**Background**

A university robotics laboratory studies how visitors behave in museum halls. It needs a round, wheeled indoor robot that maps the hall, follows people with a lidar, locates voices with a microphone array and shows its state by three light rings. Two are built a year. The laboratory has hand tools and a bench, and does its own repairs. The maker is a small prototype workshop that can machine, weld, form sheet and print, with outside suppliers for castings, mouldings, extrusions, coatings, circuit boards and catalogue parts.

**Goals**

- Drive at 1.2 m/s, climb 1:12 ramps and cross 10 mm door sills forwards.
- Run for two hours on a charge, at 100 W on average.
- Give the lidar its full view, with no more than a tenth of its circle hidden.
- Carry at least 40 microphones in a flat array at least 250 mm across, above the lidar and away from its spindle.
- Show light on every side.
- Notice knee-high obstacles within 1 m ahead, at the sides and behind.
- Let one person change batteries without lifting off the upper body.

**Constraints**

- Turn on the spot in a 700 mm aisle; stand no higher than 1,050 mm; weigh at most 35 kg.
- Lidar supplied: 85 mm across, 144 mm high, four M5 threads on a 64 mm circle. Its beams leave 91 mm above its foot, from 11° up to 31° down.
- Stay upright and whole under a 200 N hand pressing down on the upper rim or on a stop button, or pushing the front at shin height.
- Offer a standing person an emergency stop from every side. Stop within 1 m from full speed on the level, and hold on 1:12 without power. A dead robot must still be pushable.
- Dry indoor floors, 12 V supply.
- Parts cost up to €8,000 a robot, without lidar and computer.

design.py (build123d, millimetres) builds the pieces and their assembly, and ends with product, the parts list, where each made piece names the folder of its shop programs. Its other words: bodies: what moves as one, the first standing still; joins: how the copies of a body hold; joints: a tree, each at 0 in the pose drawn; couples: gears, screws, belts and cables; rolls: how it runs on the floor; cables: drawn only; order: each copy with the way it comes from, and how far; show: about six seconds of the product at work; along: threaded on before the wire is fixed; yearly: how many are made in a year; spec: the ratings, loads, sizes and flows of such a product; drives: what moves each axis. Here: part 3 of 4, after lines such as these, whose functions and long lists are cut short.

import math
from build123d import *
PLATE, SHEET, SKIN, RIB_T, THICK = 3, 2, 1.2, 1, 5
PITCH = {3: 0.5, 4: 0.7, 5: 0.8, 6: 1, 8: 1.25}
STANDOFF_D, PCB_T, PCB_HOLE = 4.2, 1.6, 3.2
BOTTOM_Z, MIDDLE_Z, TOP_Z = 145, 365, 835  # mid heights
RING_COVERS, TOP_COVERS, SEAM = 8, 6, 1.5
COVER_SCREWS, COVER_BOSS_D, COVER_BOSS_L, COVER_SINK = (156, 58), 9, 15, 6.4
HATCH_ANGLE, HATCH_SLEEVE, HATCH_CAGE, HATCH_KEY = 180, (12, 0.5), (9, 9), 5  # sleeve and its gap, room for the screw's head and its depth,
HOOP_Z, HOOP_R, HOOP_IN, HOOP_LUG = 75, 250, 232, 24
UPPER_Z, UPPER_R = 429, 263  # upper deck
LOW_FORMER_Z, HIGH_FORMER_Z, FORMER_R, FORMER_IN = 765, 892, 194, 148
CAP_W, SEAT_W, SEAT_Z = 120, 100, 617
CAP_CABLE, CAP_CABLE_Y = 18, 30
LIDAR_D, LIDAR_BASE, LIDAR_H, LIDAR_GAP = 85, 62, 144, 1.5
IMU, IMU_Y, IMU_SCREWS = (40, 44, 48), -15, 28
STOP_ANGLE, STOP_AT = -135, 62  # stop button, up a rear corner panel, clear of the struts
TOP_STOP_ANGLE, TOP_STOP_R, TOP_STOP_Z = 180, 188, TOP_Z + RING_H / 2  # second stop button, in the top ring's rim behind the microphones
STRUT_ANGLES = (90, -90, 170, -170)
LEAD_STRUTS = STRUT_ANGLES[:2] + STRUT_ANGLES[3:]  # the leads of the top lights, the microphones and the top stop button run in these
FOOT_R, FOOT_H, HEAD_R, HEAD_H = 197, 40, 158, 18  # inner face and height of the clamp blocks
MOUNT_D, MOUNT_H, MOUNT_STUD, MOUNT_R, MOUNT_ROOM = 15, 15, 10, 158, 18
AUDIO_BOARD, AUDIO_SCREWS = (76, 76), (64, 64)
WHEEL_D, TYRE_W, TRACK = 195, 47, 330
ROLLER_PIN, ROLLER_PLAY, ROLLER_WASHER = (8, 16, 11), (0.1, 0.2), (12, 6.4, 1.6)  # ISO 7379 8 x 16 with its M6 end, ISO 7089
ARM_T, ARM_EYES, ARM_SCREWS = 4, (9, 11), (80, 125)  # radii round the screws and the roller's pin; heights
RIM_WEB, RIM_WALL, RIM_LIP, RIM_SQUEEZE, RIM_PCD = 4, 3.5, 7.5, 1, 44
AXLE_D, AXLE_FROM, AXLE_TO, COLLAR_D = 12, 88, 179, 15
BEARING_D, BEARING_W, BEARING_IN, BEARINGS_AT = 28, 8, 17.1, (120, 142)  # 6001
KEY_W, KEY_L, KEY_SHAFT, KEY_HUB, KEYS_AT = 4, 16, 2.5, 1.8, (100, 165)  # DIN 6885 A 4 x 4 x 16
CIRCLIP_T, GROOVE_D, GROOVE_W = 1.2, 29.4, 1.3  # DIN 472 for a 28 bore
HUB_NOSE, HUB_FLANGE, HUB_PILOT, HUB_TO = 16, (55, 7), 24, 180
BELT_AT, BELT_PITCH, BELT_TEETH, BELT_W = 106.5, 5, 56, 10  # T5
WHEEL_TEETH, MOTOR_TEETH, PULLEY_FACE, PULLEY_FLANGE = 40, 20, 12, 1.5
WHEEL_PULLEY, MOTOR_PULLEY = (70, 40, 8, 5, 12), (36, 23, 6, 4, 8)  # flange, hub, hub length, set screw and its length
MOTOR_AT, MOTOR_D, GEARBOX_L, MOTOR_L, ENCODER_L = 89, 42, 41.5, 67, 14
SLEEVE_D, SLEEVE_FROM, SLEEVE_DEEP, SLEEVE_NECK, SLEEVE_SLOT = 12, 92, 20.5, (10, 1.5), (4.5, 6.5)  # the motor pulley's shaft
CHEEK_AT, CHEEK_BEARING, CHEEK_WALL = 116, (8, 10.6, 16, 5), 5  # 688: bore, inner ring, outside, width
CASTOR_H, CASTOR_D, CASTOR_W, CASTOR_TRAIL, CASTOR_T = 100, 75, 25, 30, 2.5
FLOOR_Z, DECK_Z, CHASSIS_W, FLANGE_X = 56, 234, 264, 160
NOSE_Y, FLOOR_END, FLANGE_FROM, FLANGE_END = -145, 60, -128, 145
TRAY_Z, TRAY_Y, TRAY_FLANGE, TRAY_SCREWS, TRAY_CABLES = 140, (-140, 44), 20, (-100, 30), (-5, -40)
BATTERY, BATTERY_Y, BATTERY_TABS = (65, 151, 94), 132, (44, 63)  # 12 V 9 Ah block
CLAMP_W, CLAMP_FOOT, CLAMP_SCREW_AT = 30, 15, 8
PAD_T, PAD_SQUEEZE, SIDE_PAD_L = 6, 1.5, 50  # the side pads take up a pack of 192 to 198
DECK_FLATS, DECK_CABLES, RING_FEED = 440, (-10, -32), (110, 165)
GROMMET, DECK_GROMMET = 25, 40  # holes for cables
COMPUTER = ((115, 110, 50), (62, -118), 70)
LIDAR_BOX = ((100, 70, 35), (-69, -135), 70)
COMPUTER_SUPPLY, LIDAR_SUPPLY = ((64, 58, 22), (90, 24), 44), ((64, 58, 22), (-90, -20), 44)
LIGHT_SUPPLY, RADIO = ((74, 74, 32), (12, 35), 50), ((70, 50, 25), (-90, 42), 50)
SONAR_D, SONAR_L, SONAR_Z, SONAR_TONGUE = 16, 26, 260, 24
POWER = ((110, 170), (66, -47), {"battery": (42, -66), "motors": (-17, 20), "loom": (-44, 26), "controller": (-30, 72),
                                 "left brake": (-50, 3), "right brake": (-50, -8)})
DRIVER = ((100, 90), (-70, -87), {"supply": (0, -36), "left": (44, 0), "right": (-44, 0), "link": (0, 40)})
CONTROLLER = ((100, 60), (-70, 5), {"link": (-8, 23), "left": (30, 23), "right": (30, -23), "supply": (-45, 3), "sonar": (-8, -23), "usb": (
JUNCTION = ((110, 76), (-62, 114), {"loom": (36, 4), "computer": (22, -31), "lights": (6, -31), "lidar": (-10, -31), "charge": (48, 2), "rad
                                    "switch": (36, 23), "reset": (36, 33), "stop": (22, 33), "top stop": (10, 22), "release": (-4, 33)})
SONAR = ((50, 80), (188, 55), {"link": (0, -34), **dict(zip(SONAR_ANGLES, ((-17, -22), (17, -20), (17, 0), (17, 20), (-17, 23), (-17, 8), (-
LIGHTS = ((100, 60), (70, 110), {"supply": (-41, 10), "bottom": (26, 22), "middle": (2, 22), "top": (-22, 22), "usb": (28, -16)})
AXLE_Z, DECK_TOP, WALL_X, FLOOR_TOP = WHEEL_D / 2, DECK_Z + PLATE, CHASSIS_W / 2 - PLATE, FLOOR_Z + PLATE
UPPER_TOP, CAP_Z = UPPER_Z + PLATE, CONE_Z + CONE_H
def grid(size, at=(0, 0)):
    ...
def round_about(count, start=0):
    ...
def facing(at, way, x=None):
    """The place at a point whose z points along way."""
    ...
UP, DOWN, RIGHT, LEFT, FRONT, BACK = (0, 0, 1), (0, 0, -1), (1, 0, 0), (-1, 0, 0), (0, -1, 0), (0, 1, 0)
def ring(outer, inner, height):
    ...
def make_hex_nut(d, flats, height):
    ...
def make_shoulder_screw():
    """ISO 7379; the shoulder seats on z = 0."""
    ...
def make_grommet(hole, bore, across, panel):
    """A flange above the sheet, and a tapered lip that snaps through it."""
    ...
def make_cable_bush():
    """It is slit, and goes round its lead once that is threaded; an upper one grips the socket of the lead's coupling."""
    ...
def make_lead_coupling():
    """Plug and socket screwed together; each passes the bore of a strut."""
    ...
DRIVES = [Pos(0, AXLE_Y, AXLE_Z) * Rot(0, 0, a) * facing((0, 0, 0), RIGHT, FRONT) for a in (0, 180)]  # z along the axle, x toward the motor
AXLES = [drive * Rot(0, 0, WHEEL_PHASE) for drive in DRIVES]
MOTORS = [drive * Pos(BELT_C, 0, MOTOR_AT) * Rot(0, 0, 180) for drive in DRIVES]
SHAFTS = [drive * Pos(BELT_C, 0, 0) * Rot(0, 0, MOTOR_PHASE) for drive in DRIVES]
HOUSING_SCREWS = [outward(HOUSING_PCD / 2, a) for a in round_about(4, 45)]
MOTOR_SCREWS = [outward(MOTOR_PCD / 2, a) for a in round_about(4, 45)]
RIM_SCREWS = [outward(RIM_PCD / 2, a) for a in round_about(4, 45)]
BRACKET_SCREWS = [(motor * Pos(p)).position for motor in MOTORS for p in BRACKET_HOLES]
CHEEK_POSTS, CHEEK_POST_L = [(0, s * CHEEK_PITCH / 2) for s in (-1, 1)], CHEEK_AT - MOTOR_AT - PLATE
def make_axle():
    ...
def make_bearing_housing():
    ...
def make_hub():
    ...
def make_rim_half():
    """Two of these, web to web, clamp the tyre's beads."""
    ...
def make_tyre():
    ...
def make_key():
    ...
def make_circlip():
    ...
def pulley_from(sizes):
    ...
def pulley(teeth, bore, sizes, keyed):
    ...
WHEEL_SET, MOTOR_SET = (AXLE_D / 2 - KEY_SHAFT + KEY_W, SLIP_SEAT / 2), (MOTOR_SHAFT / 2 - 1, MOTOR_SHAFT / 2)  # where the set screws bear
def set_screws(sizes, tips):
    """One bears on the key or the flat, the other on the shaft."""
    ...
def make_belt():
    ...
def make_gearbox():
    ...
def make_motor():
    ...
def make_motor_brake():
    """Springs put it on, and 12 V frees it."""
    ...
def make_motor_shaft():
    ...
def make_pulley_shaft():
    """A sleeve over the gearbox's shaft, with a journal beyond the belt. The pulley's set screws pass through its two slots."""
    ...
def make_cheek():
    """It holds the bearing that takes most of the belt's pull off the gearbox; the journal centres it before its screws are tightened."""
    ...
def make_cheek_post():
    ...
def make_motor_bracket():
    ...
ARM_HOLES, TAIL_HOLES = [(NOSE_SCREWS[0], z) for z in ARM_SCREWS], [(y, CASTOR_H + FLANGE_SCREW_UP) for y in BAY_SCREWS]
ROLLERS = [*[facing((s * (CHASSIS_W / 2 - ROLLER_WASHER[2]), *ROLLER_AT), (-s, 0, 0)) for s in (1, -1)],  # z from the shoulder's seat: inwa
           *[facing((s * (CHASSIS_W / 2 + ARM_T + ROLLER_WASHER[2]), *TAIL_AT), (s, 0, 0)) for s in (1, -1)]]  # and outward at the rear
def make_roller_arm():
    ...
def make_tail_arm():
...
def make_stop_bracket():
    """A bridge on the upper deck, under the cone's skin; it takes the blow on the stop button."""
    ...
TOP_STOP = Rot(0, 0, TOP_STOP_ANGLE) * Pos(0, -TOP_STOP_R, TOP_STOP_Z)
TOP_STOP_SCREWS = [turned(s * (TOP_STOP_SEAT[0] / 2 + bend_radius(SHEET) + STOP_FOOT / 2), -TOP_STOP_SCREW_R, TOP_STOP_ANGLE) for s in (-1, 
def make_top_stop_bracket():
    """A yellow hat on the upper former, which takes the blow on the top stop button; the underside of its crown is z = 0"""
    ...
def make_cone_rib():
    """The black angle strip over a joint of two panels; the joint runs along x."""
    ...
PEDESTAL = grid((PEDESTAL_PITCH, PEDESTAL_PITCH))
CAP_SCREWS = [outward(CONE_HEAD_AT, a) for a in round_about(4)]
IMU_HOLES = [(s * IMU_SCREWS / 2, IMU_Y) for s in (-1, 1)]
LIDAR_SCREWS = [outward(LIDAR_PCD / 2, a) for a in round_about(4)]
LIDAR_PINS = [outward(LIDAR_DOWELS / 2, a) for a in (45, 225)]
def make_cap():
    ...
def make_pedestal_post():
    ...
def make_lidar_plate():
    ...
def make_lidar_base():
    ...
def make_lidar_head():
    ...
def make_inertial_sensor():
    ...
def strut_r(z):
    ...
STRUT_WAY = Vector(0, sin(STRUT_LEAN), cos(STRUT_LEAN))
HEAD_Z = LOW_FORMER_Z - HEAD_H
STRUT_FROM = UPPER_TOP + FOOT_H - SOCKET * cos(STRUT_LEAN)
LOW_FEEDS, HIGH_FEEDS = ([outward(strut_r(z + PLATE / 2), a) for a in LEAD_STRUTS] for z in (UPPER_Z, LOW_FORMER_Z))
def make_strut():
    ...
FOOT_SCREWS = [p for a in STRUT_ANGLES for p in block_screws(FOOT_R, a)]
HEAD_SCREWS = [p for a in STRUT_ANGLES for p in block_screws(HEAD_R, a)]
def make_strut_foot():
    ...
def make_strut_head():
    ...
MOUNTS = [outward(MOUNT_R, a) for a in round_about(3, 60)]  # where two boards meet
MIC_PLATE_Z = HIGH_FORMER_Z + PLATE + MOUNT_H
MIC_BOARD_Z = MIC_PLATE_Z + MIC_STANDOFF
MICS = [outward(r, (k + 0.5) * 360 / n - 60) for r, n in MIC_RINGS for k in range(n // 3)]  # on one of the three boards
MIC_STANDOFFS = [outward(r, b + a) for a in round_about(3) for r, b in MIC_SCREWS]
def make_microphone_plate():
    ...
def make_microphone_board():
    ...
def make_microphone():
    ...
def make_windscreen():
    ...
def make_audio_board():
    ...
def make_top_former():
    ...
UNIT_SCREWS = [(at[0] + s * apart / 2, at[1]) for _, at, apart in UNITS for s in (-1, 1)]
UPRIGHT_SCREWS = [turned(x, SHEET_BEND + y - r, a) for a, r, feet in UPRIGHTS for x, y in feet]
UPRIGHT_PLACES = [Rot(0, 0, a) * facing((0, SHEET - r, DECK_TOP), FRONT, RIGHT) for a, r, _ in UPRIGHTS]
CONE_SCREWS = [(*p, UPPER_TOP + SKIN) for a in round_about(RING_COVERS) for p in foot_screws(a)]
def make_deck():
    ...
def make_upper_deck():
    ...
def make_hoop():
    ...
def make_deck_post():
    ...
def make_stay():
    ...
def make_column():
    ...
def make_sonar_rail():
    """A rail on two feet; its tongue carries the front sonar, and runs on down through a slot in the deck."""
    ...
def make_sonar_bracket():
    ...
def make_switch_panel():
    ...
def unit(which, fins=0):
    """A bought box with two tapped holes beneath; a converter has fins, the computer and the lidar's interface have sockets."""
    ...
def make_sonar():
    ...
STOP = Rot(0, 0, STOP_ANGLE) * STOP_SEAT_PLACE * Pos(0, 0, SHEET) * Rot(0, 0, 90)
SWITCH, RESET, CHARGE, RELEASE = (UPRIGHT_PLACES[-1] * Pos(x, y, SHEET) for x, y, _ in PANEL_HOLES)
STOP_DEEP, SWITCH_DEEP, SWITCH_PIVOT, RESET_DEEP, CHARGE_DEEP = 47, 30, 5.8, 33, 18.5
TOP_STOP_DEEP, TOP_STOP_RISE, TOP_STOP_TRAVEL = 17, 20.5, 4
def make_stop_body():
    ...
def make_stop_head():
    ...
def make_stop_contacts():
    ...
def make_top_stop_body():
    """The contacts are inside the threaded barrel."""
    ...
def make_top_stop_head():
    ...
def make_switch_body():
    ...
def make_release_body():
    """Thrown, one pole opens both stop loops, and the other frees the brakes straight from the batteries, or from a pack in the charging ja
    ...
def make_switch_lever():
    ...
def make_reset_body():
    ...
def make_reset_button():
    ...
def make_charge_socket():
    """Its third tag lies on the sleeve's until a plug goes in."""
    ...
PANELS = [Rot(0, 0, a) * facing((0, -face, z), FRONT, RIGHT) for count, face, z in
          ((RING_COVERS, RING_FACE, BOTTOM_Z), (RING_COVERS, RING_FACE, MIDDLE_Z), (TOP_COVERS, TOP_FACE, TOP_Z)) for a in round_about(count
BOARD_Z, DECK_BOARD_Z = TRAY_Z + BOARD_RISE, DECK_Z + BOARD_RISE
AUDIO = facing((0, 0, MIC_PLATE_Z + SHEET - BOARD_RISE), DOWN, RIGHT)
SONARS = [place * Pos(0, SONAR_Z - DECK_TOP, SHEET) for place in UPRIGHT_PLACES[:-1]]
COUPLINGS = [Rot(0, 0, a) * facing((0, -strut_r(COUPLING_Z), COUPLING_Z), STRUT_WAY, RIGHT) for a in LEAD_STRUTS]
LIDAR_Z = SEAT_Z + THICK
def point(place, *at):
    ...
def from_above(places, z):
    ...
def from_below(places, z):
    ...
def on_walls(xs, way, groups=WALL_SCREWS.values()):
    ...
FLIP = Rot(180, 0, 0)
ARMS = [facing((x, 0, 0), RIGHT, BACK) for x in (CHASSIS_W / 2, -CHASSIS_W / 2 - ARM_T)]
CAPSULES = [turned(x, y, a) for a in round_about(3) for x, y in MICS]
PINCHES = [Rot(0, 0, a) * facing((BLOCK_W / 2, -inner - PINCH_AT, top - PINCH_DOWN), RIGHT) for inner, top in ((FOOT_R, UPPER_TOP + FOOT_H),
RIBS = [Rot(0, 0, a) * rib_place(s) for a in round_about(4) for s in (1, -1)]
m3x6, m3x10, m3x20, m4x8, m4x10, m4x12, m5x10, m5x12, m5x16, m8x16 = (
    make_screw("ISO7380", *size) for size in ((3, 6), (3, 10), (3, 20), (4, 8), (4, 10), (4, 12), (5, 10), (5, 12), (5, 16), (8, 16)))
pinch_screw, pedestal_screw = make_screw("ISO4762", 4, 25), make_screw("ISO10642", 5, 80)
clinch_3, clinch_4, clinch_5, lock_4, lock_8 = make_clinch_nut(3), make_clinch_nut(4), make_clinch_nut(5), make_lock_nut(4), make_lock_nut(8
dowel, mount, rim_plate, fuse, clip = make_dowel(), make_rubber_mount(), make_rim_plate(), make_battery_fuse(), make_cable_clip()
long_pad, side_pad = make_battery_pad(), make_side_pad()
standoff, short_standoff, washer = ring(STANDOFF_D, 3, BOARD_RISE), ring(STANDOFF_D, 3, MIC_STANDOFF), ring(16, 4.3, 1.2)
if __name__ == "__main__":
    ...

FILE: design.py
    inner_ring, outer_ring = ring(BEARING_IN, AXLE_D, BEARING_W), ring(BEARING_D, BEARING_IN + 0.1, BEARING_W)
    axle, housing, hub, rim, tyre, key, circlip, belt = make_axle(), make_bearing_housing(), make_hub(), make_rim_half(), make_tyre(), make_key(), make_circlip(), make_belt()
    wheel_pulley, wheel_set = pulley(WHEEL_TEETH, AXLE_D, WHEEL_PULLEY, True), set_screws(WHEEL_PULLEY, WHEEL_SET)
    motor_pulley, motor_set = pulley(MOTOR_TEETH, SLEEVE_D, MOTOR_PULLEY, False), set_screws(MOTOR_PULLEY, MOTOR_SET)
    gearbox, motor, shaft, bracket, battery = make_gearbox(), make_motor(), make_motor_shaft(), make_motor_bracket(), make_battery()
    brake, sleeve, cheek, cheek_post, coupling = make_motor_brake(), make_pulley_shaft(), make_cheek(), make_cheek_post(), make_lead_coupling()
    small_inner, small_outer = ring(CHEEK_BEARING[1], CHEEK_BEARING[0], CHEEK_BEARING[3]), ring(CHEEK_BEARING[2], CHEEK_BEARING[1] + 0.1, CHEEK_BEARING[3])
    arm, roller, roller_screw, roller_washer, roller_nut = make_roller_arm(), make_roller(), make_shoulder_screw(), ring(*ROLLER_WASHER), make_hex_nut(6, 10, 3)
    tail_arm, hatch_cover, lever, lever_nut = make_tail_arm(), make_hatch_cover(), make_switch_lever(), make_hex_nut(12, 14, 2.5)
    deck_post, stay, column, ring_post, top_post, former = make_deck_post(), make_stay(), make_column(), make_ring_post(), make_top_post(), make_top_former()
    sonar, sonar_nut, sonar_bracket, grommet = make_sonar(), make_hex_nut(SONAR_D, 19, 4), make_sonar_bracket(), make_grommet(GROMMET, 19, 31, PLATE)
    carrier, light_board, ring_cover, top_cover = make_light_carrier(), make_light_board(), make_ring_cover(), make_top_cover()
    side, corner, rib, pedestal_post = make_side_panel(), make_corner_panel(), make_cone_rib(), make_pedestal_post()
    strut, foot, head, bush = make_strut(), make_strut_foot(), make_strut_head(), make_cable_bush()
    mic_board, microphone, windscreen = make_microphone_board(), make_microphone(), make_windscreen()

    assembly = Compound(children=[
        Pos(0, 0, FLOOR_Z) * make_chassis(),  # Chassis-1
        facing((0, NOSE_Y, 0), BACK, RIGHT) * make_nose_plate(),  # Nose plate-1
        Pos(0, 0, TRAY_Z) * make_board_tray(),  # Board tray-1
        Pos(0, 0, CASTOR_H) * make_battery_tray(),  # Battery tray-1
        *[place * clinch_4 for place in on_walls([WALL_X - t for t in (SHEET, SHEET, PLATE)], -1)],  # Wall nut
        *[place * m4x8 for place in on_walls(2 * [CHASSIS_W / 2], 1)],  # Wall screw
        *[place * arm for place in ARMS],  # Roller arm
        *[place * tail_arm for place in ARMS],  # Tail arm
        *[place * clinch_4 for place in on_walls([WALL_X - SHEET], -1, [ARM_HOLES])],  # Arm nut
        *[place * m4x12 for place in on_walls(2 * [CHASSIS_W / 2 + ARM_T], 1, [ARM_HOLES, TAIL_HOLES])],  # Arm screw
        *[place * Pos(0, 0, ROLLER_PLAY[1] / 2) * roller for place in ROLLERS],  # Roller
        *[place * roller_screw for place in ROLLERS],  # Roller screw
        *[place * FLIP * roller_washer for place in ROLLERS],  # Roller washer
        *[place * FLIP * Pos(0, 0, ROLLER_WASHER[2] + ARM_T) * roller_nut for place in ROLLERS],  # Roller nut
        Pos(0, 0, BAY_Z) * make_battery_floor(),  # Battery floor-1

        *[place * battery for place in from_above(BATTERIES, BATTERY_Z)],  # Battery
        Pos(0, BATTERY_Y, CLAMP_Z) * make_battery_clamp(),  # Battery clamp-1
        Pos(0, BATTERY_Y, CLAMP_Z - PAD_T) * long_pad,  # Battery pad-1
        facing((0, BAY_WALL, BATTERY_Z + 1 + CLAMP_W / 2), BACK, RIGHT) * long_pad,  # Battery pad-2
        *[facing((s * CLAMP_X, BATTERY_Y, BATTERY_TOP - PAD_T - SIDE_PAD_L / 2), (-s, 0, 0), UP) * side_pad for s in (1, -1)],  # Side pad
        *[place * fuse for place in from_above(TABS[1], BATTERY_TOP)],  # Battery fuse
        *[Pos(x, BATTERY_Y, CLAMP_Z + SHEET) * clip for x, _ in TABS[1] + TABS[-1]],  # Cable clip
        facing((0, GATE_Y, GATE_Z), BACK, LEFT) * make_battery_gate(),  # Battery gate-1
        *[facing((x, GATE_Y - PLATE, GATE_Z + z), FRONT) * clinch_4 for x, z in GATE_HOLES],  # Gate nut
        *[facing((x, GATE_Y + SHEET, GATE_Z + z), BACK) * m4x8 for x, z in GATE_HOLES],  # Gate screw
        *[place * clinch_4 for place in from_below(CLAMP_SCREWS, CASTOR_H)],  # Clamp nut
        *[place * m4x8 for place in from_above(CLAMP_SCREWS, BAY_Z + SHEET)],  # Clamp screw
        CASTOR * make_castor_plate(),  # Castor plate-1
        CASTOR * make_castor_fork(),  # Castor fork-1
        CASTOR * facing(CASTOR_AXLE, BACK) * make_castor_wheel(),  # Castor wheel-1
        *[place * m8x16 for place in from_above(CASTOR_BOLTS, BAY_Z)],  # Castor screw
        *[place * lock_8 for place in from_below(CASTOR_BOLTS, CASTOR_H - CASTOR_T)],  # Castor nut
        *[place * housing for place in DRIVES],  # Bearing housing
        *[place * Pos(x, y, WALL_X) * FLIP * m4x10 for place in DRIVES for x, y in HOUSING_SCREWS],  # Housing screw
        *[place * axle for place in AXLES],  # Axle
        *[place * Pos(0, 0, z) * inner_ring for place in AXLES for z in BEARINGS_AT],  # Bearing inner ring
        *[place * Pos(0, 0, z) * outer_ring for place in DRIVES for z in BEARINGS_AT],  # Bearing outer ring
        *[place * Pos(0, 0, BEARINGS_AT[0] - CIRCLIP_T - 0.1) * circlip for place in DRIVES],  # Circlip
        *[place * facing((AXLE_D / 2 - KEY_SHAFT, 0, z), RIGHT, UP) * key for place in AXLES for z in KEYS_AT],  # Key
        *[place * Pos(0, 0, pulley_from(WHEEL_PULLEY)) * wheel_pulley for place in AXLES],  # Wheel pulley
        *[place * Pos(0, 0, pulley_from(WHEEL_PULLEY)) * wheel_set for place in AXLES],  # Wheel pulley set screws
        *[place * hub for place in AXLES],  # Hub
        *[place * Pos(0, 0, TRACK / 2) * Rot(turn, 0, 0) * rim for place in AXLES for turn in (180, 0)],  # Rim half
        *[place * Pos(0, 0, TRACK / 2) * tyre for place in AXLES],  # Tyre
        *[place * Pos(0, 0, TRACK / 2 + RIM_WEB) * rim_plate for place in AXLES],  # Rim plate
        *[place * Pos(x, y, TRACK / 2 + RIM_WEB + SHEET) * m5x16 for place in AXLES for x, y in RIM_SCREWS],  # Rim screw
        *[place * Pos(0, 0, HUB_TO) * washer for place in AXLES],  # Axle washer
        *[place * Pos(0, 0, HUB_TO + 1.2) * m4x10 for place in AXLES],  # Axle screw
        *[place * bracket for place in MOTORS],  # Motor bracket
        *[place * clinch_5 for place in from_above([tuple(p) for p in BRACKET_SCREWS], FLOOR_TOP + PLATE)],  # Bracket nut
        *[place * m5x10 for place in from_below([tuple(p) for p in BRACKET_SCREWS], FLOOR_Z)],  # Bracket screw
        *[place * gearbox for place in MOTORS],  # Gearbox
        *[place * motor for place in MOTORS],  # Motor
        *[place * brake for place in MOTORS],  # Motor brake
        *[place * Pos(0, 0, MOTOR_AT) * shaft for place in SHAFTS],  # Motor shaft
        *[place * Pos(x, y, PLATE) * m4x10 for place in MOTORS for x, y in MOTOR_SCREWS],  # Motor screw
        *[place * Pos(0, 0, pulley_from(MOTOR_PULLEY)) * motor_pulley for place in SHAFTS],  # Motor pulley
        *[place * Pos(0, 0, pulley_from(MOTOR_PULLEY)) * motor_set for place in SHAFTS],  # Motor pulley set screws
        *[place * sleeve for place in SHAFTS],  # Pulley shaft
        *[place * Pos(0, 0, CHEEK_AT) * small_inner for place in SHAFTS],  # Cheek bearing inner ring
        *[place * Pos(0, 0, CHEEK_AT - MOTOR_AT) * small_outer for place in MOTORS],  # Cheek bearing outer ring
        *[place * Pos(x, y, PLATE) * cheek_post for place in MOTORS for x, y in CHEEK_POSTS],  # Cheek post
        *[place * Pos(0, 0, CHEEK_AT + THICK - MOTOR_AT) * FLIP * cheek for place in MOTORS],  # Cheek
        *[place * end * Pos(x, y) * m4x12 for place in MOTORS for end in (FLIP, Pos(0, 0, CHEEK_AT + THICK - MOTOR_AT)) for x, y in CHEEK_POSTS],  # Cheek screw
        *[place * Pos(0, 0, BELT_AT) * belt for place in DRIVES],  # Belt
        Pos(*POWER[1], BOARD_Z) * make_power_board(),  # Power board-1
        Pos(*DRIVER[1], BOARD_Z) * make_driver_board(),  # Driver board-1
        Pos(*CONTROLLER[1], BOARD_Z) * make_controller_board(),  # Controller board-1
        Pos(*JUNCTION[1], DECK_BOARD_Z) * make_junction_board(),  # Junction board-1
        Pos(*SONAR[1], DECK_BOARD_Z) * make_sonar_board(),  # Sonar board-1
        Pos(*LIGHTS[1], DECK_BOARD_Z) * make_light_controller(),  # Light controller-1
        AUDIO * make_audio_board(),  # Audio board-1
        *[place * standoff for place in from_above(BOARD_SCREWS, TRAY_Z) + from_above(DECK_BOARD_SCREWS, DECK_Z)],  # Standoff
        *[place * standoff for place in from_below(grid(AUDIO_SCREWS), MIC_PLATE_Z + SHEET)],  # Standoff
        *[place * m3x6 for place in from_above(BOARD_SCREWS, BOARD_Z + PCB_T) + from_above(DECK_BOARD_SCREWS, DECK_BOARD_Z + PCB_T)],  # Board screw
        *[AUDIO * Pos(x, y, PCB_T) * m3x6 for x, y in grid(AUDIO_SCREWS)],  # Board screw
        Pos(*TRAY_CABLES, TRAY_Z + SHEET) * make_grommet(GROMMET, 19, 31, SHEET),  # Tray grommet-1
        Pos(0, 0, DECK_Z) * make_deck(),  # Deck-1
        *[place * clinch_5 for place in from_below(DECK_SCREWS, DECK_Z - PLATE)],  # Deck nut
        *[place * m5x10 for place in from_above(DECK_SCREWS, DECK_TOP)],  # Deck screw
        *[place * dowel for place in from_above(DOWELS, DECK_Z - PLATE - 1)],  # Dowel
        Pos(*DECK_CABLES, DECK_TOP) * make_grommet(DECK_GROMMET, 32, 48, PLATE),  # Deck grommet-1
        Pos(*RING_FEED, DECK_TOP) * grommet,  # Grommet-1
        Pos(0, CAP_CABLE_Y, UPPER_TOP) * grommet,  # Grommet-2
        Pos(0, CAP_CABLE_Y, CAP_Z + THICK) * make_grommet(CAP_CABLE, 13, 23, THICK),  # Cap grommet-1
        *[place * bush for place in from_below(LOW_FEEDS, UPPER_Z) + from_above(HIGH_FEEDS, TOP_POST_Z)],  # Cable bush
        *[place * coupling for place in COUPLINGS],  # Lead coupling
        Pos(*COMPUTER[1], DECK_TOP) * unit(COMPUTER),  # Computer-1
        Pos(*LIDAR_BOX[1], DECK_TOP) * unit(LIDAR_BOX),  # Lidar interface-1
        Pos(*COMPUTER_SUPPLY[1], DECK_TOP) * unit(COMPUTER_SUPPLY, 8),  # Computer converter-1
        Pos(*LIDAR_SUPPLY[1], DECK_TOP) * unit(LIDAR_SUPPLY, 8),  # Lidar converter-1
        Pos(*LIGHT_SUPPLY[1], DECK_TOP) * unit(LIGHT_SUPPLY, 9),  # Light converter-1
        Pos(*RADIO[1], DECK_TOP) * unit(RADIO),  # Radio stop-1
        *[place * m4x8 for place in from_below(UNIT_SCREWS, DECK_Z)],  # Unit screw
        UPRIGHT_PLACES[0] * make_sonar_rail(),  # Sonar rail-1
        *[place * sonar_bracket for place in UPRIGHT_PLACES[1:-1]],  # Sonar bracket
        UPRIGHT_PLACES[-1] * make_switch_panel(),  # Switch panel-1
        *[place * m3x6 for place in from_above(UPRIGHT_SCREWS, DECK_TOP + SHEET)],  # Foot screw
        *[place * sonar for place in SONARS],  # Sonar
        *[place * Pos(0, 0, -SHEET - 4) * sonar_nut for place in SONARS],  # Sonar nut
        SWITCH * make_switch_body(),  # Main switch-1
        SWITCH * lever,  # Main switch lever-1
        SWITCH * lever_nut,  # Main switch nut-1
        RELEASE * make_release_body(),  # Release switch-1
        RELEASE * lever,  # Release switch lever-1
        RELEASE * lever_nut,  # Release switch nut-1
        RESET * make_reset_body(),  # Reset switch-1
        RESET * make_reset_button(),  # Reset button-1
        RESET * Pos(0, 0, -SHEET - 3) * make_hex_nut(16, 18, 3),  # Reset nut-1
        CHARGE * make_charge_socket(),  # Charging socket-1
        CHARGE * Pos(0, 0, -SHEET - 4) * make_hex_nut(12, 14, 4),  # Charging socket nut-1
        *[place * deck_post for place in from_above(DECK_POSTS, DECK_TOP)],  # Deck post
        *[place * m5x12 for place in from_below(DECK_POSTS, DECK_Z)],  # Base screw
        *[place * stay for place in from_above(STAYS, RING_POST_Z)],  # Stay
        Pos(0, 0, HOOP_Z) * make_hoop(),  # Hoop-1
        Pos(0, 0, UPPER_Z) * make_upper_deck(),  # Upper deck-1
        *[place * column for place in from_above(PEDESTAL, UPPER_TOP)],  # Column
        *[place * m5x12 for place in from_above(STAYS, DECK_TOP) + from_below(STAYS, HOOP_Z) + from_above(DECK_POSTS, UPPER_TOP) + from_below(PEDESTAL, UPPER_Z)],  # Rod screw
        *[Pos(x, y, RING_POST_Z) * Rot(0, 0, a) * ring_post for x, y, a in RING_POSTS],  # Ring post
        *[Pos(x, y, TOP_POST_Z) * Rot(0, 0, a) * top_post for x, y, a in TOP_POSTS],  # Top post
        *[place * m4x10 for place in from_above(RING_POSTS, UPPER_TOP) + from_below(RING_POSTS, HOOP_Z)],  # Post screw
        *[place * m4x10 for place in from_above(TOP_POSTS, HIGH_FORMER_Z + PLATE) + from_below(TOP_POSTS, LOW_FORMER_Z)],  # Post screw
        *[place * carrier for place in PANELS],  # Light carrier
        *[place * Pos(x, y, PLATE) * m4x10 for place in PANELS for x, y in CARRIER_SCREWS],  # Carrier screw
        *[place * Pos(0, 0, PLATE) * light_board for place in PANELS],  # Light board
        *[place * Pos(x, y, PLATE + PCB_T) * m3x6 for place in PANELS for x, y in LIGHT_SCREWS],  # Light screw
        *[Pos(0, 0, z) * Rot(0, 0, a) * ring_cover for z in (BOTTOM_Z, MIDDLE_Z) for a in round_about(RING_COVERS) if a != HATCH_ANGLE],  # Ring cover
        *[Pos(0, 0, z) * Rot(0, 0, HATCH_ANGLE) * hatch_cover for z in (BOTTOM_Z, MIDDLE_Z)],  # Hatch cover
        *[Pos(0, 0, TOP_Z) * Rot(0, 0, a) * top_cover for a in round_about(TOP_COVERS) if a != TOP_STOP_ANGLE],  # Top cover
        Pos(0, 0, TOP_Z) * Rot(0, 0, TOP_STOP_ANGLE) * make_stop_cover(),  # Stop cover-1
        *[place * Pos(x, y, PLATE + PCB_T + COVER_BOSS_L) * m3x20 for place in PANELS for x, y in grid(COVER_SCREWS)],  # Cover screw
        panel_place(0) * make_front_panel(),  # Front panel-1
        panel_place(180) * make_rear_panel(),  # Rear panel-1
        *[panel_place(a) * side for a in (90, -90)],  # Side panel
        *[panel_place(a) * corner for a in round_about(4, 45) if a != STOP_ANGLE % 360],  # Corner panel
        panel_place(STOP_ANGLE) * make_stop_panel(),  # Stop panel-1
        *[place * rib for place in RIBS],  # Cone rib
        *[Pos(p) * m3x6 for p in CONE_SCREWS],  # Cone screw
        Rot(0, 0, STOP_ANGLE) * STOP_SEAT_PLACE * make_stop_bracket(),  # Stop bracket-1
        *[place * m3x6 for place in from_above(STOP_SCREWS, UPPER_TOP + SHEET) + from_above(TOP_STOP_SCREWS, HIGH_FORMER_Z + PLATE + SHEET)],  # Stop screw
        STOP * make_stop_body(),  # Stop switch-1
        STOP * make_stop_head(),  # Stop button-1
        STOP * Pos(0, 0, -SHEET - 6) * ring(29, 22, 6),  # Stop nut-1
        STOP * make_stop_contacts(),  # Stop contacts-1
        TOP_STOP * Pos(0, 0, -SHEET) * make_top_stop_bracket(),  # Top stop bracket-1
        TOP_STOP * make_top_stop_body(),  # Top stop switch-1
        TOP_STOP * make_top_stop_head(),  # Top stop button-1
        TOP_STOP * Pos(0, 0, -SHEET - 4) * ring(20, 16, 4),  # Top stop nut-1
        Pos(0, 0, CAP_Z) * make_cap(),  # Cap-1
        *[place * clinch_3 for place in from_below(CAP_SCREWS, CAP_Z - SKIN)],  # Cap nut
        *[place * m3x10 for place in from_above(CAP_SCREWS, CAP_Z + THICK)],  # Cap screw
        Pos(0, IMU_Y, CAP_Z + THICK) * make_inertial_sensor(),  # Inertial sensor-1
        *[place * m4x10 for place in from_below(IMU_HOLES, CAP_Z)],  # Sensor screw
        *[place * pedestal_post for place in from_above(PEDESTAL, CAP_Z + THICK)],  # Pedestal post
        Pos(0, 0, SEAT_Z) * make_lidar_plate(),  # Lidar plate-1
        *[place * pedestal_screw for place in from_above(PEDESTAL, LIDAR_Z)],  # Pedestal screw
        *[place * dowel for place in from_above(LIDAR_PINS, LIDAR_Z - 4)],  # Dowel
        Pos(0, 0, LIDAR_Z) * make_lidar_base(),  # Lidar base-1
        Pos(0, 0, LIDAR_Z) * make_lidar_head(),  # Lidar head-1
        *[place * m5x12 for place in from_below(LIDAR_SCREWS, SEAT_Z)],  # Lidar screw
        *[Rot(0, 0, a) * Pos(0, -FOOT_R, UPPER_TOP) * foot for a in STRUT_ANGLES],  # Strut foot
        *[Rot(0, 0, a) * facing((0, -strut_r(STRUT_FROM), STRUT_FROM), STRUT_WAY, RIGHT) * strut for a in STRUT_ANGLES],  # Strut
        *[Rot(0, 0, a) * Pos(0, -HEAD_R, HEAD_Z) * head for a in STRUT_ANGLES],  # Strut head
        *[place * pinch_screw for place in PINCHES],  # Pinch screw
        *[place * m4x10 for place in from_below(FOOT_SCREWS, UPPER_Z) + from_above(HEAD_SCREWS, TOP_POST_Z)],  # Block screw
        *[Pos(0, 0, z) * former for z in (LOW_FORMER_Z, HIGH_FORMER_Z)],  # Top former
        *[place * mount for place in from_above(MOUNTS, HIGH_FORMER_Z + PLATE)],  # Rubber mount
        Pos(0, 0, MIC_PLATE_Z) * make_microphone_plate(),  # Microphone plate-1
        *[place * lock_4 for place in from_below(MOUNTS, HIGH_FORMER_Z) + from_above(MOUNTS, MIC_PLATE_Z + SHEET)],  # Mount nut
        *[place * short_standoff for place in from_above(MIC_STANDOFFS, MIC_PLATE_Z)],  # Short standoff
        *[Pos(0, 0, MIC_BOARD_Z) * Rot(0, 0, a) * mic_board for a in round_about(3)],  # Microphone board
        *[place * m3x6 for place in from_above(MIC_STANDOFFS, MIC_BOARD_Z + PCB_T)],  # Array screw
        *[place * microphone for place in from_above(CAPSULES, MIC_BOARD_Z + PCB_T)],  # Microphone
        *[place * windscreen for place in from_above(CAPSULES, MIC_BOARD_Z + PCB_T)],  # Windscreen
    ])


# ---------------------------------------------------------------- product
def n(name, first=1, count=1):
    """The names of count copies, from the first."""
    return [f"{name}-{first + k}" for k in range(count)]


def made(name, material, finish, **more):
    return {name: {"folder": name.lower().replace(" ", "_"), "material": material, "finish": finish, **more}}


def bought(name, material, finish, grams, threads=(), **more):
    return {"bought": name, "material": material, "finish": finish, "grams": grams, **({"threads": list(threads)} if threads else {}), **more}


def thread(d, start, end, male=False, pitch=None):
    return {"male": male, "d": d, "pitch": pitch or PITCH[d], "from": list(start), "to": list(end)}


def tapped(d, places, depth):
    return [thread(d, (x, y, 0), (x, y, depth)) for x, y in places]


def boxed(name, which, finish, grams):
    return bought(name, "aluminium", finish, grams, tapped(4, [(s * which[2] / 2, 0) for s in (-1, 1)], 7))


def set_threads(sizes, tips, male):
    return [thread(sizes[3], *[(way[0] * r, way[1] * r, sizes[2] / 2) for r in (tip, tip + sizes[4] if male else sizes[1] / 2)], male) for way, tip in zip((RIGHT, BACK), tips)]


def put(copies, way=UP, travel=30):
    return {"put": copies, "from": [round(v, 5) for v in way], "travel": travel}


def group(name, first, *steps):
    return {"group": name, "steps": [{"put": first}, *steps]}


def heading(place, way=UP):
    return point(place, *way) - place.position


SHEET_METAL, BAR = "aluminium 5052-H32", "aluminium 6061-T6"
BLACK, BRIGHT, OPAL, GREEN = "black paint", "aluminium", "#e2e6ff plastic", "green plastic"
GEARMOTOR = "planetary gear motor 42 mm, 12 V 5.5 A, 19.2:1, 235 rpm, 1.4 N m, 500-line encoder, spring-applied holding brake 12 V 4 W 0.06 N m"
SWIVEL_CASTOR = "plate castor with double ball race, rubber wheel 75 mm, 100 high, 60 kg"
BIG_PULLEY, SMALL_PULLEY = "flanged T5 pulley for a keyed shaft of 12, 40 teeth, belt 10 wide", "flanged T5 pulley for a shaft of 12, 20 teeth, belt 10 wide"
LIDAR = "32-beam lidar with its own spindle motor, 12 V 12 W, 600 rpm"
STOP_SWITCH = "emergency stop switch, latching red mushroom 40 mm for a 22 mm hole, two opening contacts 3 A"
TOP_STOP_SWITCH = "one-piece emergency stop switch, latching red mushroom 29 mm for a 16 mm hole, two opening contacts 3 A"
CHANGEOVER = "two-pole changeover lever switch with M12 bush, 10 A"
TOGGLE, PUSH = "single-pole lever switch with M12 bush, 10 A", "momentary stainless push switch with M16 barrel, 3 A"
SOCKET_NAME, RANGER = "charging jack with break contact for a 5.5 x 2.5 barrel plug, M12 neck, 5 A", "ultrasonic range sensor M16, 3.3 V, analogue output"

PIECES = {}
for names, material, finish in (
        (("Chassis", "Nose plate", "Deck", "Upper deck", "Hoop", "Switch panel", "Sonar bracket", "Cone rib", "Cap", "Lidar plate"), SHEET_METAL, BLACK),
        (("Board tray", "Battery tray", "Battery clamp", "Motor bracket", "Sonar rail", "Stop bracket", "Top former"), SHEET_METAL, BRIGHT),
        (("Front panel", "Rear panel", "Side panel", "Corner panel", "Stop panel"), SHEET_METAL, BRIGHT),
        (("Bearing housing", "Hub", "Stay", "Column", "Pedestal post", "Strut foot", "Light carrier", "Battery gate", "Rim plate", "Cheek", "Cheek post"), BAR, BRIGHT),
        (("Deck post", "Strut", "Strut head", "Microphone plate", "Roller arm", "Tail arm"), BAR, BLACK), (("Ring post", "Top post"), BAR, "white paint"),
        (("Roller",), "acetal (POM)", "black plastic"), (("Top stop bracket",), SHEET_METAL, "yellow paint"),
        (("Axle", "Pulley shaft"), "steel C45", "steel"), (("Rim half",), "PA12", "black plastic"), (("Battery floor",), "ABS", "black plastic"), (("Battery pad", "Side pad"), "foam", "black rubber"),
        (("Ring cover", "Hatch cover", "Top cover", "Stop cover"), "PA12", OPAL), (("Light board",), "FR4", "white plastic"),
        (("Power board", "Driver board", "Controller board", "Junction board", "Sonar board", "Light controller", "Audio board", "Microphone board"), "FR4", GREEN)):
    for name in names:
        PIECES |= made(name, material, finish)
for size, names in {
        "ISO7380 M3x6": ("Board screw", "Cone screw", "Array screw", "Foot screw", "Light screw", "Stop screw"), "ISO7380 M3x10": ("Cap screw",), "ISO7380 M3x20": ("Cover screw",),
        "ISO7380 M4x8": ("Wall screw", "Unit screw", "Clamp screw", "Gate screw"), "ISO7380 M4x12": ("Arm screw", "Cheek screw"),
        "ISO7380 M4x10": ("Housing screw", "Axle screw", "Motor screw", "Post screw", "Carrier screw", "Sensor screw", "Block screw"),
        "ISO7380 M5x10": ("Bracket screw", "Deck screw"), "ISO7380 M5x12": ("Rod screw", "Base screw", "Lidar screw"), "ISO7380 M5x16": ("Rim screw",), "ISO7380 M8x16": ("Castor screw",),
        "ISO4762 M4x25": ("Pinch screw",), "ISO10642 M5x80": ("Pedestal screw",), "ISO10511 M4": ("Mount nut",), "ISO7040 M8": ("Castor nut",),
        "CLINCH M3": ("Cap nut",), "CLINCH M4": ("Wall nut", "Clamp nut", "Gate nut", "Arm nut"), "CLINCH M5": ("Bracket nut", "Deck nut"),
        "STANDOFF M3x10": ("Standoff",), "STANDOFF M3x6": ("Short standoff",), "ISO7089 M6": ("Roller washer",), "ISO4035 M6": ("Roller nut",),
        "BEARING 688": ("Cheek bearing inner ring", "Cheek bearing outer ring"),
        "ISO2338 4x8": ("Dowel",), "BEARING 6001": ("Bearing inner ring", "Bearing outer ring")}.items():
    PIECES |= {name: {"bought": size} for name in names}
PIECES |= {
    "Battery": bought("sealed lead-acid battery 12 V 9 Ah, 151 x 65 x 94", "ABS", "dark grey plastic", 2550),
    "Battery fuse": bought("insulated fuse holder that pushes on a 6.3 tab, with blade fuse 15 A", "PA6", "red plastic", 6),
    "Cable clip": bought("self-adhesive nylon clip for a 3.5 lead", "PA6", "white plastic", 0.5),
    "Castor plate": bought(SWIVEL_CASTOR, "zinc steel", "zinc steel", 153), "Castor fork": bought(SWIVEL_CASTOR, "zinc steel", "zinc steel", 194),
    "Castor wheel": bought(SWIVEL_CASTOR, "rubber", "grey rubber", 92),
    "Circlip": bought("bore circlip DIN 472 28 x 1.2, groove 29.4 x 1.3", "spring steel", "blackened steel", 1.8, flexible=True),
    "Key": bought("parallel key DIN6885 A 4 x 4 x 16, steel C45", "steel C45", "steel", 1.9),
    "Wheel pulley": bought(BIG_PULLEY, "aluminium 6061", BRIGHT, 145.5, set_threads(WHEEL_PULLEY, WHEEL_SET, False)),
    "Wheel pulley set screws": bought(BIG_PULLEY, "steel 45H", "blackened steel", 3, set_threads(WHEEL_PULLEY, WHEEL_SET, True)),
    "Motor pulley": bought(SMALL_PULLEY, "aluminium 6061", BRIGHT, 30, set_threads(MOTOR_PULLEY, MOTOR_SET, False)),
    "Motor pulley set screws": bought(SMALL_PULLEY, "steel 45H", "blackened steel", 1, set_threads(MOTOR_PULLEY, MOTOR_SET, True)),
    "Belt": bought("timing belt T5, 10 wide, endless, 280 long, 56 teeth", "rubber", "black rubber", 6.7, flexible=True),
    "Tyre": bought("foam-filled rubber tyre 195 x 47", "rubber", "black rubber", 480),
    "Axle washer": bought("large or penny washer M4, 16 x 1.2, zinc steel", "mild steel", "zinc steel", 1.8),
    "Gearbox": bought(GEARMOTOR, "steel and zinc", "steel", 290, tapped(4, MOTOR_SCREWS, -8)),
    "Motor": bought(GEARMOTOR, "zinc steel", "zinc steel", 352), "Motor shaft": bought(GEARMOTOR, "steel C45", "steel", 12),
    "Motor brake": bought(GEARMOTOR, "steel and copper", "blackened steel", 90),
    "Roller screw": bought("shoulder screw 8 x 16, M6, ISO 7379, 12.9", "alloy steel 12.9", "blackened steel", 13.5, [thread(6, (0, 0, -2.6), (0, 0, -ROLLER_PIN[2]), True)]),
    "Lead coupling": bought("in-line M8 connector, plug and socket with brass contacts and nut, on moulded leads, four poles, 4 A", "brass and TPU", "black plastic", 10),
    "Tray grommet": bought("open rubber grommet, hole 25, bore 19, for 2 mm sheet", "rubber", "black rubber", 3, flexible=True),
    "Grommet": bought("open rubber grommet, hole 25, bore 19, for 3 mm sheet", "rubber", "black rubber", 3.3, flexible=True),
    "Deck grommet": bought("open rubber grommet, hole 40, bore 32, for 3 mm sheet", "rubber", "black rubber", 7, flexible=True),
    "Cap grommet": bought("open rubber grommet, hole 18, bore 13, for 5 mm plate", "rubber", "black rubber", 2, flexible=True),
    "Cable bush": bought("slit push-in rubber cable bush, hole 12, bore 8.5", "rubber", "black rubber", 0.5, flexible=True),
    "Computer": boxed("mini computer 19 V 45 W with wireless network", COMPUTER, "light grey paint", 600),
    "Lidar interface": boxed("lidar interface box 12 V, Ethernet", LIDAR_BOX, BLACK, 160),
    "Computer converter": boxed("DC-DC converter 12 V to 19 V 3 A", COMPUTER_SUPPLY, BLACK, 110),
    "Lidar converter": boxed("DC-DC converter 9-18 V to 12 V 3 A", LIDAR_SUPPLY, BLACK, 110),
    "Light converter": boxed("DC-DC converter 12 V to 5 V 10 A", LIGHT_SUPPLY, BLACK, 230),
    "Radio stop": boxed("radio stop receiver 12 V, two relay contacts 2 A", RADIO, "black plastic", 70),
    "Sonar": bought(RANGER, "PBT", "black plastic", 12, [thread(SONAR_D, (0, 0, 0), (0, 0, -SONAR_L), True, 1)]),
    "Sonar nut": bought(RANGER, "PBT", "black plastic", 1, [thread(SONAR_D, (0, 0, 0), (0, 0, 4), False, 1)]),
    "Main switch": bought(TOGGLE, "brass", "chrome", 19, [thread(12, (0, 0, -1.5), (0, 0, 10), True, 1)]),
    "Main switch lever": bought(TOGGLE, "brass", "chrome", 5.5),
    "Main switch nut": bought(TOGGLE, "brass", "chrome", 1.5, [thread(12, (0, 0, 0), (0, 0, 2.5), False, 1)]),
    "Release switch": bought(CHANGEOVER, "brass", "chrome", 24, [thread(12, (0, 0, -1.5), (0, 0, 10), True, 1)]),
    "Release switch lever": bought(CHANGEOVER, "brass", "chrome", 5.5),
    "Release switch nut": bought(CHANGEOVER, "brass", "chrome", 1.5, [thread(12, (0, 0, 0), (0, 0, 2.5), False, 1)]),
    "Reset switch": bought(PUSH, "stainless steel 304", "stainless steel", 13.7, [thread(16, (0, 0, 0), (0, 0, -15), True, 1)]),
    "Reset button": bought(PUSH, "stainless steel 304", "stainless steel", 2.3),
    "Reset nut": bought(PUSH, "brass", "chrome", 2.4, [thread(16, (0, 0, 0), (0, 0, 3), False, 1)]),
    "Charging socket": bought(SOCKET_NAME, "PA6", "black plastic", 2.6, [thread(12, (0, 0, 0), (0, 0, -14), True, 1)]),
    "Charging socket nut": bought(SOCKET_NAME, "brass", "chrome", 2, [thread(12, (0, 0, 0), (0, 0, 4), False, 1)]),
    "Stop switch": bought(STOP_SWITCH, "PA6", "black plastic", 14, [thread(22, (0, 0, -13), (0, 0, -0.5), True, 1.5)]),

    "Stop button": bought(STOP_SWITCH, "PA6", "red plastic", 14), "Stop contacts": bought(STOP_SWITCH, "PA6", "grey plastic", 28),
    "Stop nut": bought(STOP_SWITCH, "PA6", "grey plastic", 4, [thread(22, (0, 0, 0), (0, 0, 6), False, 1.5)]),
    "Top stop switch": bought(TOP_STOP_SWITCH, "PA6", "black plastic", 7, [thread(16, (0, 0, -11), (0, 0, -0.5), True, 1)]),
    "Top stop button": bought(TOP_STOP_SWITCH, "PA6", "red plastic", 6),
    "Top stop nut": bought(TOP_STOP_SWITCH, "PA6", "grey plastic", 1, [thread(16, (0, 0, 0), (0, 0, 4), False, 1)]),
    "Inertial sensor": bought("inertial sensor with camera, USB 5 V 1.5 W", "aluminium", BLACK, 90, tapped(4, [(x, 0) for x, _ in IMU_HOLES], 8)),
    "Lidar base": bought(LIDAR, "aluminium", "#a8abb2 paint", 450, tapped(5, LIDAR_SCREWS, 9)), "Lidar head": bought(LIDAR, "aluminium", "#a8abb2 paint", 550),
    "Rubber mount": bought("rubber buffer mount 15 x 15 M4, two studs 10 mm", "rubber", "black rubber", 8,
                           [thread(4, (0, 0, z), (0, 0, z + MOUNT_STUD), True) for z in (-MOUNT_STUD, MOUNT_H)]),
    "Microphone": bought("omnidirectional electret microphone, 9.7 mm can, for board mounting", "aluminium", BRIGHT, 0.8),
    "Windscreen": bought("foam windscreen for a 10 mm microphone", "foam", "#858c80 rubber", 0.2)}

SIDES, TRAYS = ("left", "right"), ("Nose plate-1", "Board tray-1", "Battery tray-1")
TRAPEZOIDS = ("Front panel-1", "Side panel-1", "Rear panel-1", "Side panel-2")
CORNERS = ("Corner panel-1", "Corner panel-2", "Stop panel-1", "Corner panel-3")
CORNER_RIBS = [(2 * k, (2 * k + 3) % len(RIBS)) for k in range(len(CORNERS))]
BODIES, JOINTS, COUPLES, JOINS, ORDER = {"frame": ["Chassis-1"]}, [], [], [], [{"put": ["Chassis-1"]}, put(n("Deck nut", 1, len(DECK_SCREWS)), DOWN, 8)]
ON_TRAY, ON_DECK = (1, len(BOARD_SCREWS)), (len(BOARD_SCREWS) + 1, len(DECK_BOARD_SCREWS))  # first standoff, and how many
ON_PLATE, LEADS = (sum(ON_DECK), 4), len(LEAD_STRUTS)
WHEEL_STEPS, TAIL_STEPS = [], []
# Every screw of the wheels, rollers, drives, posts and rods goes in with medium thread locker, which is listed as no join
for k, side in enumerate(SIDES, 1):
    out, back, pair, four = heading(DRIVES[k - 1]), -heading(DRIVES[k - 1]), 2 * k - 1, 4 * k - 3
    one = lambda *names: [f"{name}-{k}" for name in names]
    inner, outer, keys, rims = (n(name, pair, 2) for name in ("Bearing inner ring", "Bearing outer ring", "Key", "Rim half"))
    BODIES[f"{side} wheel"] = one("Axle", "Wheel pulley", "Wheel pulley set screws", "Hub", "Tyre", "Rim plate", "Axle washer", "Axle screw") + inner + keys + rims + n("Rim screw", four, 4)
    BODIES[f"{side} motor shaft"] = one("Motor shaft", "Motor pulley", "Motor pulley set screws", "Pulley shaft", "Cheek bearing inner ring")
    JOINTS += [{"name": f"{side} wheel", "type": "hinge", "on": "frame", "moves": f"{side} wheel", "at": list(point(DRIVES[k - 1], 0, 0, TRACK / 2)), "axis": RIGHT},
               {"name": f"{side} motor", "type": "hinge", "on": "frame", "moves": f"{side} motor shaft", "at": list(MOTORS[k - 1].position), "axis": RIGHT}]
    for name, arm_name, i, steps in ((f"{side} roller", "Roller arm", k, WHEEL_STEPS), (f"{side} tail roller", "Tail arm", k + len(SIDES), TAIL_STEPS)):
        BODIES[name], way = n("Roller", i), -heading(ROLLERS[i - 1])
        JOINTS.append({"name": name, "type": "hinge", "on": "frame", "moves": name, "at": list(point(ROLLERS[i - 1], 0, 0, ROLLER_PIN[1] / 2)), "axis": RIGHT})
        steps += [group(name, n("Roller screw", i), *[put(copy, way) for copy in (n("Roller", i), n("Roller washer", i), one(arm_name), n("Roller nut", i))]),
                  put([f"@{name}"], out, 60), put(n("Arm screw", 2 * i - 1, 2), out)]
    COUPLES.append({"follows": f"{side} motor", "drive": f"{side} wheel", "between": one("Motor pulley", "Wheel pulley"), "belt": f"Belt-{k}"})
    JOINS += [[c, f"Axle-{k}", "press"] for c in inner] + [[*one("Cheek bearing inner ring", "Pulley shaft"), "press"]]
    JOINS += [[c, f"Motor bracket-{k}", "press"] for c in n("Bracket nut", pair, 2)]
    ORDER += [
        group(f"{side} axle", one("Axle"), put([inner[0], outer[0]], back, 45), put([inner[1], outer[1]], out, 45)),
        group(f"{side} bearing unit", one("Bearing housing"), put([f"@{side} axle"], back, 70), put(one("Circlip"), back, 40)),
        put([f"@{side} bearing unit"], out, 50), put(n("Housing screw", four, 4), back), put(keys, heading(AXLES[k - 1], RIGHT), 8),
        put(one("Wheel pulley", "Wheel pulley set screws"), back),
        group(f"{side} pulley shaft", one("Pulley shaft"), put(one("Cheek bearing inner ring", "Cheek bearing outer ring"), out),
              put(one("Motor pulley", "Motor pulley set screws"), back)),
        group(f"{side} gearmotor", one("Motor bracket"), put(n("Bracket nut", pair, 2), UP, 8), put(n("Cheek post", pair, 2), out), put(n("Cheek screw", four, 2), back),
              put(one("Gearbox", "Motor", "Motor brake", "Motor shaft"), back), put(n("Motor screw", four, 4), out),
              put([f"@{side} pulley shaft"], out), put(one("Cheek"), out), put(n("Cheek screw", four + 2, 2), out)),
        put([f"@{side} gearmotor"], UP, 190),
        {"put": one("Belt"), "in_place": "wound"},  # it hangs on the motor's pulley before the cheek goes on, and is looped over the wheel's with the motor slid in
        put(n("Bracket screw", pair, 2), DOWN)]
    WHEEL_STEPS += [
        group(f"{side} road wheel", one("Hub"), put(rims[:1], out, 50), put(one("Tyre"), out, 60), put(rims[1:], out, 40),
              put(one("Rim plate"), out), put(n("Rim screw", four, 4), out)),
        put([f"@{side} road wheel"], out, 50), put(one("Axle washer"), out), put(one("Axle screw"), out)]

BODIES |= {"castor fork": n("Castor fork"), "castor wheel": n("Castor wheel"), "lidar head": n("Lidar head"),
           "stop button": n("Stop button"), "top stop button": n("Top stop button"), "switch lever": n("Main switch lever"), "release lever": n("Release switch lever"),
           "reset button": n("Reset button")}
JOINTS += [
    {"name": "castor swivel", "type": "hinge", "on": "frame", "moves": "castor fork", "at": list(CASTOR.position), "axis": UP},
    {"name": "castor wheel", "type": "hinge", "on": "castor fork", "moves": "castor wheel", "at": list(point(CASTOR, *CASTOR_AXLE)), "axis": RIGHT},
    {"name": "lidar", "type": "hinge", "on": "frame", "moves": "lidar head", "at": [0, 0, LIDAR_Z + LIDAR_BASE], "axis": UP},
    {"name": "stop", "type": "slide", "on": "frame", "moves": "stop button", "at": list(point(STOP, 0, 0, 39)), "axis": list(-heading(STOP)), "range": [0, 5],
     "holds_by": ["Stop button-1", "Stop switch-1"]},  # it latches, and a twist frees it; only the push is a joint
    {"name": "top stop", "type": "slide", "on": "frame", "moves": "top stop button", "at": list(point(TOP_STOP, 0, 0, TOP_STOP_RISE)), "axis": DOWN, "range": [0, TOP_STOP_TRAVEL],
     "holds_by": ["Top stop button-1", "Top stop switch-1"]},  # likewise
    {"name": "brake release", "type": "hinge", "on": "frame", "moves": "release lever", "at": list(point(RELEASE, 0, 0, SWITCH_PIVOT)), "axis": list(heading(RELEASE, RIGHT)),
     "range": [0, 26], "holds_by": ["Release switch lever-1", "Release switch-1"]},
    {"name": "main switch", "type": "hinge", "on": "frame", "moves": "switch lever", "at": list(point(SWITCH, 0, 0, SWITCH_PIVOT)), "axis": list(heading(SWITCH, RIGHT)),
     "range": [0, 26], "holds_by": ["Main switch lever-1", "Main switch-1"]},
    {"name": "reset", "type": "slide", "on": "frame", "moves": "reset button", "at": list(RESET.position), "axis": list(-heading(RESET)), "range": [0, 2.5], "holds_by": "hand"}]

JOINS += [[c, tray, "press"] for k, tray in enumerate(TRAYS) for c in n("Wall nut", 4 * k + 1, 4)]
JOINS += [[c, "Nose plate-1", "press"] for c in n("Arm nut", 1, 2 * len(ARM_HOLES))]
JOINS += [[c, sheet, "press"] for sheet, first, count in (("Board tray-1", *ON_TRAY), ("Deck-1", *ON_DECK), ("Microphone plate-1", *ON_PLATE)) for c in n("Standoff", first, count)]
JOINS += [[c, "Microphone plate-1", "press"] for c in n("Short standoff", 1, len(MIC_STANDOFFS))]
JOINS += [[c, sheet, "press"] for sheet, first in (("Chassis-1", 1), ("Lidar plate-1", 3)) for c in n("Dowel", first, 2)]
JOINS += [[c, "Battery tray-1", "glue"] for c in ("Battery floor-1", "Battery pad-2")] + [[c, "Battery clamp-1", "glue"] for c in n("Battery pad") + n("Side pad", 1, 2) + n("Cable clip", 1, 6)]
JOINS += [[c, "Battery tray-1", "press"] for c in n("Clamp nut", 1, 2) + n("Gate nut", 1, 2)] + [[c, "Chassis-1", "press"] for c in n("Deck nut", 1, len(DECK_SCREWS))]
JOINS += [[f"Battery fuse-{k}", f"Battery-{k}", "press"] for k in (1, 2, 3)]  # a sprung receptacle grips the tab
JOINS += [[grommet, sheet, "snap"] for grommet, sheet in (("Tray grommet-1", "Board tray-1"), ("Deck grommet-1", "Deck-1"), ("Grommet-1", "Deck-1"), ("Grommet-2", "Upper deck-1"))]
JOINS += [["Cap grommet-1", "Cap-1", "snap"]] + [[c, sheet, "press"] for sheet, first in (("Upper deck-1", 1), ("Top former-1", LEADS + 1)) for c in n("Cable bush", first, LEADS)]
JOINS += [[f"Lead coupling-{k}", f"Cable bush-{k + LEADS}", "press"] for k in range(1, LEADS + 1)]
JOINS += [[f"{block}-{k}", f"Strut-{k}", "clamp"] for block in ("Strut foot", "Strut head") for k in range(1, len(STRUT_ANGLES) + 1)]
JOINS += [[f"Cap nut-{k}", trapezoid, "press"] for k, trapezoid in enumerate(TRAPEZOIDS, 1)]
# The ribs are bonded to the corner panels, and only lap over the trapezoids. Their thin acrylic tape is not drawn
JOINS += [[f"Cone rib-{k + 1}", name, "glue"] for name, ribs in zip(CORNERS, CORNER_RIBS) for k in ribs]
for k in range(len(CAPSULES)):  # a capsule is soldered by two pins, which are not drawn
    JOINS += [[f"Microphone-{k + 1}", f"Microphone board-{k // len(MICS) + 1}", "solder"], [f"Windscreen-{k + 1}", f"Microphone-{k + 1}", "press"]]


def wall_nuts(k):
    return [put(n("Wall nut", 4 * k + 1, 2), LEFT, 8), put(n("Wall nut", 4 * k + 3, 2), RIGHT, 8)]


def wall_screws(k):
    return [put(n("Wall screw", 4 * k + 1, 2), RIGHT, 12), put(n("Wall screw", 4 * k + 3, 2), LEFT, 12)]


def panel_mount(place, front, nut, deep):
    return [put(front, heading(place), deep + 5), {"put": nut, "path": [list(heading(place, (0, 0, -deep - 2))), list(heading(place, (0, 60, 0)))]}]


def lever_mount(place, name):
    return [{"put": n(name) + n(f"{name} lever"), "path": [list(heading(place, way)) for way in ((0, 0, -11), (0, -4, -18))] + [[0, 0, 60]]}, put(n(f"{name} nut"), BACK, 35)]


def ladder(name, post_name, first_post, numbers):
    """Two posts and their carriers, built on the bench: the carriers keep the posts from turning under their end screws."""
    way, posts = heading(PANELS[numbers[0] - 1]), n(post_name, first_post, 2)
    steps = [put(posts, -way)] + [put(n("Light carrier", k), way) for k in numbers[1:]] + [put(n("Carrier screw", 2 * k - 1, 2), way) for k in numbers]
    return group(name, n("Light carrier", numbers[0]), *steps)


def ring_of(name, first, count, odd, angle):
    """The covers of one ring, from the front round; the odd one stands at this angle."""
    plain = iter(n(name, first, count - 1))
    return [odd if a == angle else next(plain) for a in round_about(count)]


COVERS = [*ring_of("Ring cover", 1, RING_COVERS, "Hatch cover-1", HATCH_ANGLE), *ring_of("Ring cover", RING_COVERS, RING_COVERS, "Hatch cover-2", HATCH_ANGLE),
          *ring_of("Top cover", 1, TOP_COVERS, "Stop cover-1", TOP_STOP_ANGLE)]


def light_panels(numbers):
    way = heading(PANELS[numbers[0] - 1])
    each = lambda name, count: [c for k in numbers for c in n(name, count * (k - 1) + 1, count)]
    return [put(each("Light board", 1), way), put(each("Light screw", 2), way), put([COVERS[k - 1] for k in numbers], way, 60), put(each("Cover screw", 4), way)]


RING_COUNT, TOP_COUNT, STRUT_WAYS = len(RING_POSTS), len(TOP_POSTS), [STRUT_WAY.rotate(Axis.Z, a) for a in STRUT_ANGLES]
SIDEWAYS = list(heading(STOP, (0, 60, 0)))
ORDER += [
    group("battery bay", n("Battery tray"), *wall_nuts(2), put(n("Clamp nut", 1, 2), DOWN), put(n("Gate nut", 1, 2), FRONT, 8),
          put(n("Castor plate") + n("Castor fork") + n("Castor wheel"), DOWN), put(n("Castor screw", 1, 4)),
          *[{"put": n("Castor nut", k, 2), "path": [[0, 0, -13], [60 * s, 0, 0]]} for k, s in ((1, -1), (3, 1))], put(n("Battery floor"), UP, 50), put(n("Battery pad", 2), BACK)),
    put(["@battery bay"], UP, 240), *TAIL_STEPS,
    group("base boards", n("Board tray"), *wall_nuts(1), put(n("Standoff", *ON_TRAY), DOWN, 15), put(n("Tray grommet")),
          put(n("Power board") + n("Driver board") + n("Controller board")), put(n("Board screw", *ON_TRAY))),
    put(["@base boards"], UP, 100), *wall_screws(1),
    group("nose", n("Nose plate"), *wall_nuts(0), put(n("Arm nut", 1, 2), LEFT, 8), put(n("Arm nut", 3, 2), RIGHT, 8)), put(["@nose"], FRONT), *wall_screws(0),
    *[put([c], BACK, 160) for c in n("Battery", 1, 3)],
    group("battery clamp", n("Battery clamp"), put(n("Battery pad"), DOWN, 110), put(n("Side pad"), LEFT), put(n("Side pad", 2), RIGHT), put(n("Cable clip", 1, 6))),
    put(["@battery clamp"], UP, 135), put(n("Clamp screw", 1, 2), UP, 140),
    put(n("Battery gate"), BACK), put(n("Gate screw", 1, 2), BACK), put(n("Battery fuse", 1, 3)), put(n("Dowel", 1, 2)),
    *[ladder(f"ladder {k}", "Ring post", 2 * k - 1, (k, k + RING_COVERS)) for k in range(1, RING_COVERS + 1)],
    group("upper deck", n("Upper deck"), put(n("Grommet", 2)), put(n("Cable bush", 1, LEADS), DOWN),
          put(n("Column", 1, 4)), put(n("Rod screw", 15, 4), DOWN), put(n("Strut foot", 1, 4)), put(n("Block screw", 1, 8), DOWN)),
    group("upper body", n("Deck"), put(n("Standoff", *ON_DECK), DOWN, 15), put(n("Deck grommet") + n("Grommet")),
          put(n("Sonar rail") + n("Sonar bracket", 1, len(SONARS) - 1) + n("Switch panel"), UP, 45), put(n("Foot screw", 1, len(UPRIGHT_SCREWS)), UP, 60),
          *[step for k, place in enumerate(SONARS, 1) for step in panel_mount(place, n("Sonar", k), n("Sonar nut", k), SONAR_L)],
          *lever_mount(SWITCH, "Main switch"), *lever_mount(RELEASE, "Release switch"), *panel_mount(RESET, n("Reset switch") + n("Reset button"), n("Reset nut"), RESET_DEEP),
          *panel_mount(CHARGE, n("Charging socket"), n("Charging socket nut"), CHARGE_DEEP),
          put(n("Light controller") + n("Junction board") + n("Sonar board")), put(n("Board screw", *ON_DECK)),
          put([f"{name}-1" for name in ("Computer", "Lidar interface", "Computer converter", "Lidar converter", "Light converter", "Radio stop")], UP, 60),
          put(n("Unit screw", 1, len(UNIT_SCREWS)), DOWN), put(n("Deck post", 1, 6)), put(n("Base screw", 1, 6), DOWN),
          put(n("Stay", 1, 4), DOWN), put(n("Rod screw", 1, 4)), put(n("Hoop"), DOWN), put(n("Rod screw", 5, 4), DOWN),
          *[step for k in range(1, RING_COVERS + 1) for step in (put([f"@ladder {k}"], heading(PANELS[k - 1]), 40), put(n("Post screw", RING_COUNT + 2 * k - 1, 2), DOWN))],
          put(["@upper deck"]), put(n("Rod screw", 9, 6)), put(n("Post screw", 1, RING_COUNT))),
    *WHEEL_STEPS, put(["@upper body"], UP, 170), put(n("Deck screw", 1, len(DECK_SCREWS)), UP, 215),
    group("stop", n("Stop bracket"), put(n("Stop switch") + n("Stop button"), heading(STOP)),
          {"put": n("Stop nut"), "path": [list(heading(STOP, (0, 0, -12))), SIDEWAYS]}, {"put": n("Stop contacts"), "path": [list(heading(STOP, (0, 0, -2))), SIDEWAYS]}),
    put(["@stop"]), put(n("Stop screw", 1, len(STOP_SCREWS))),
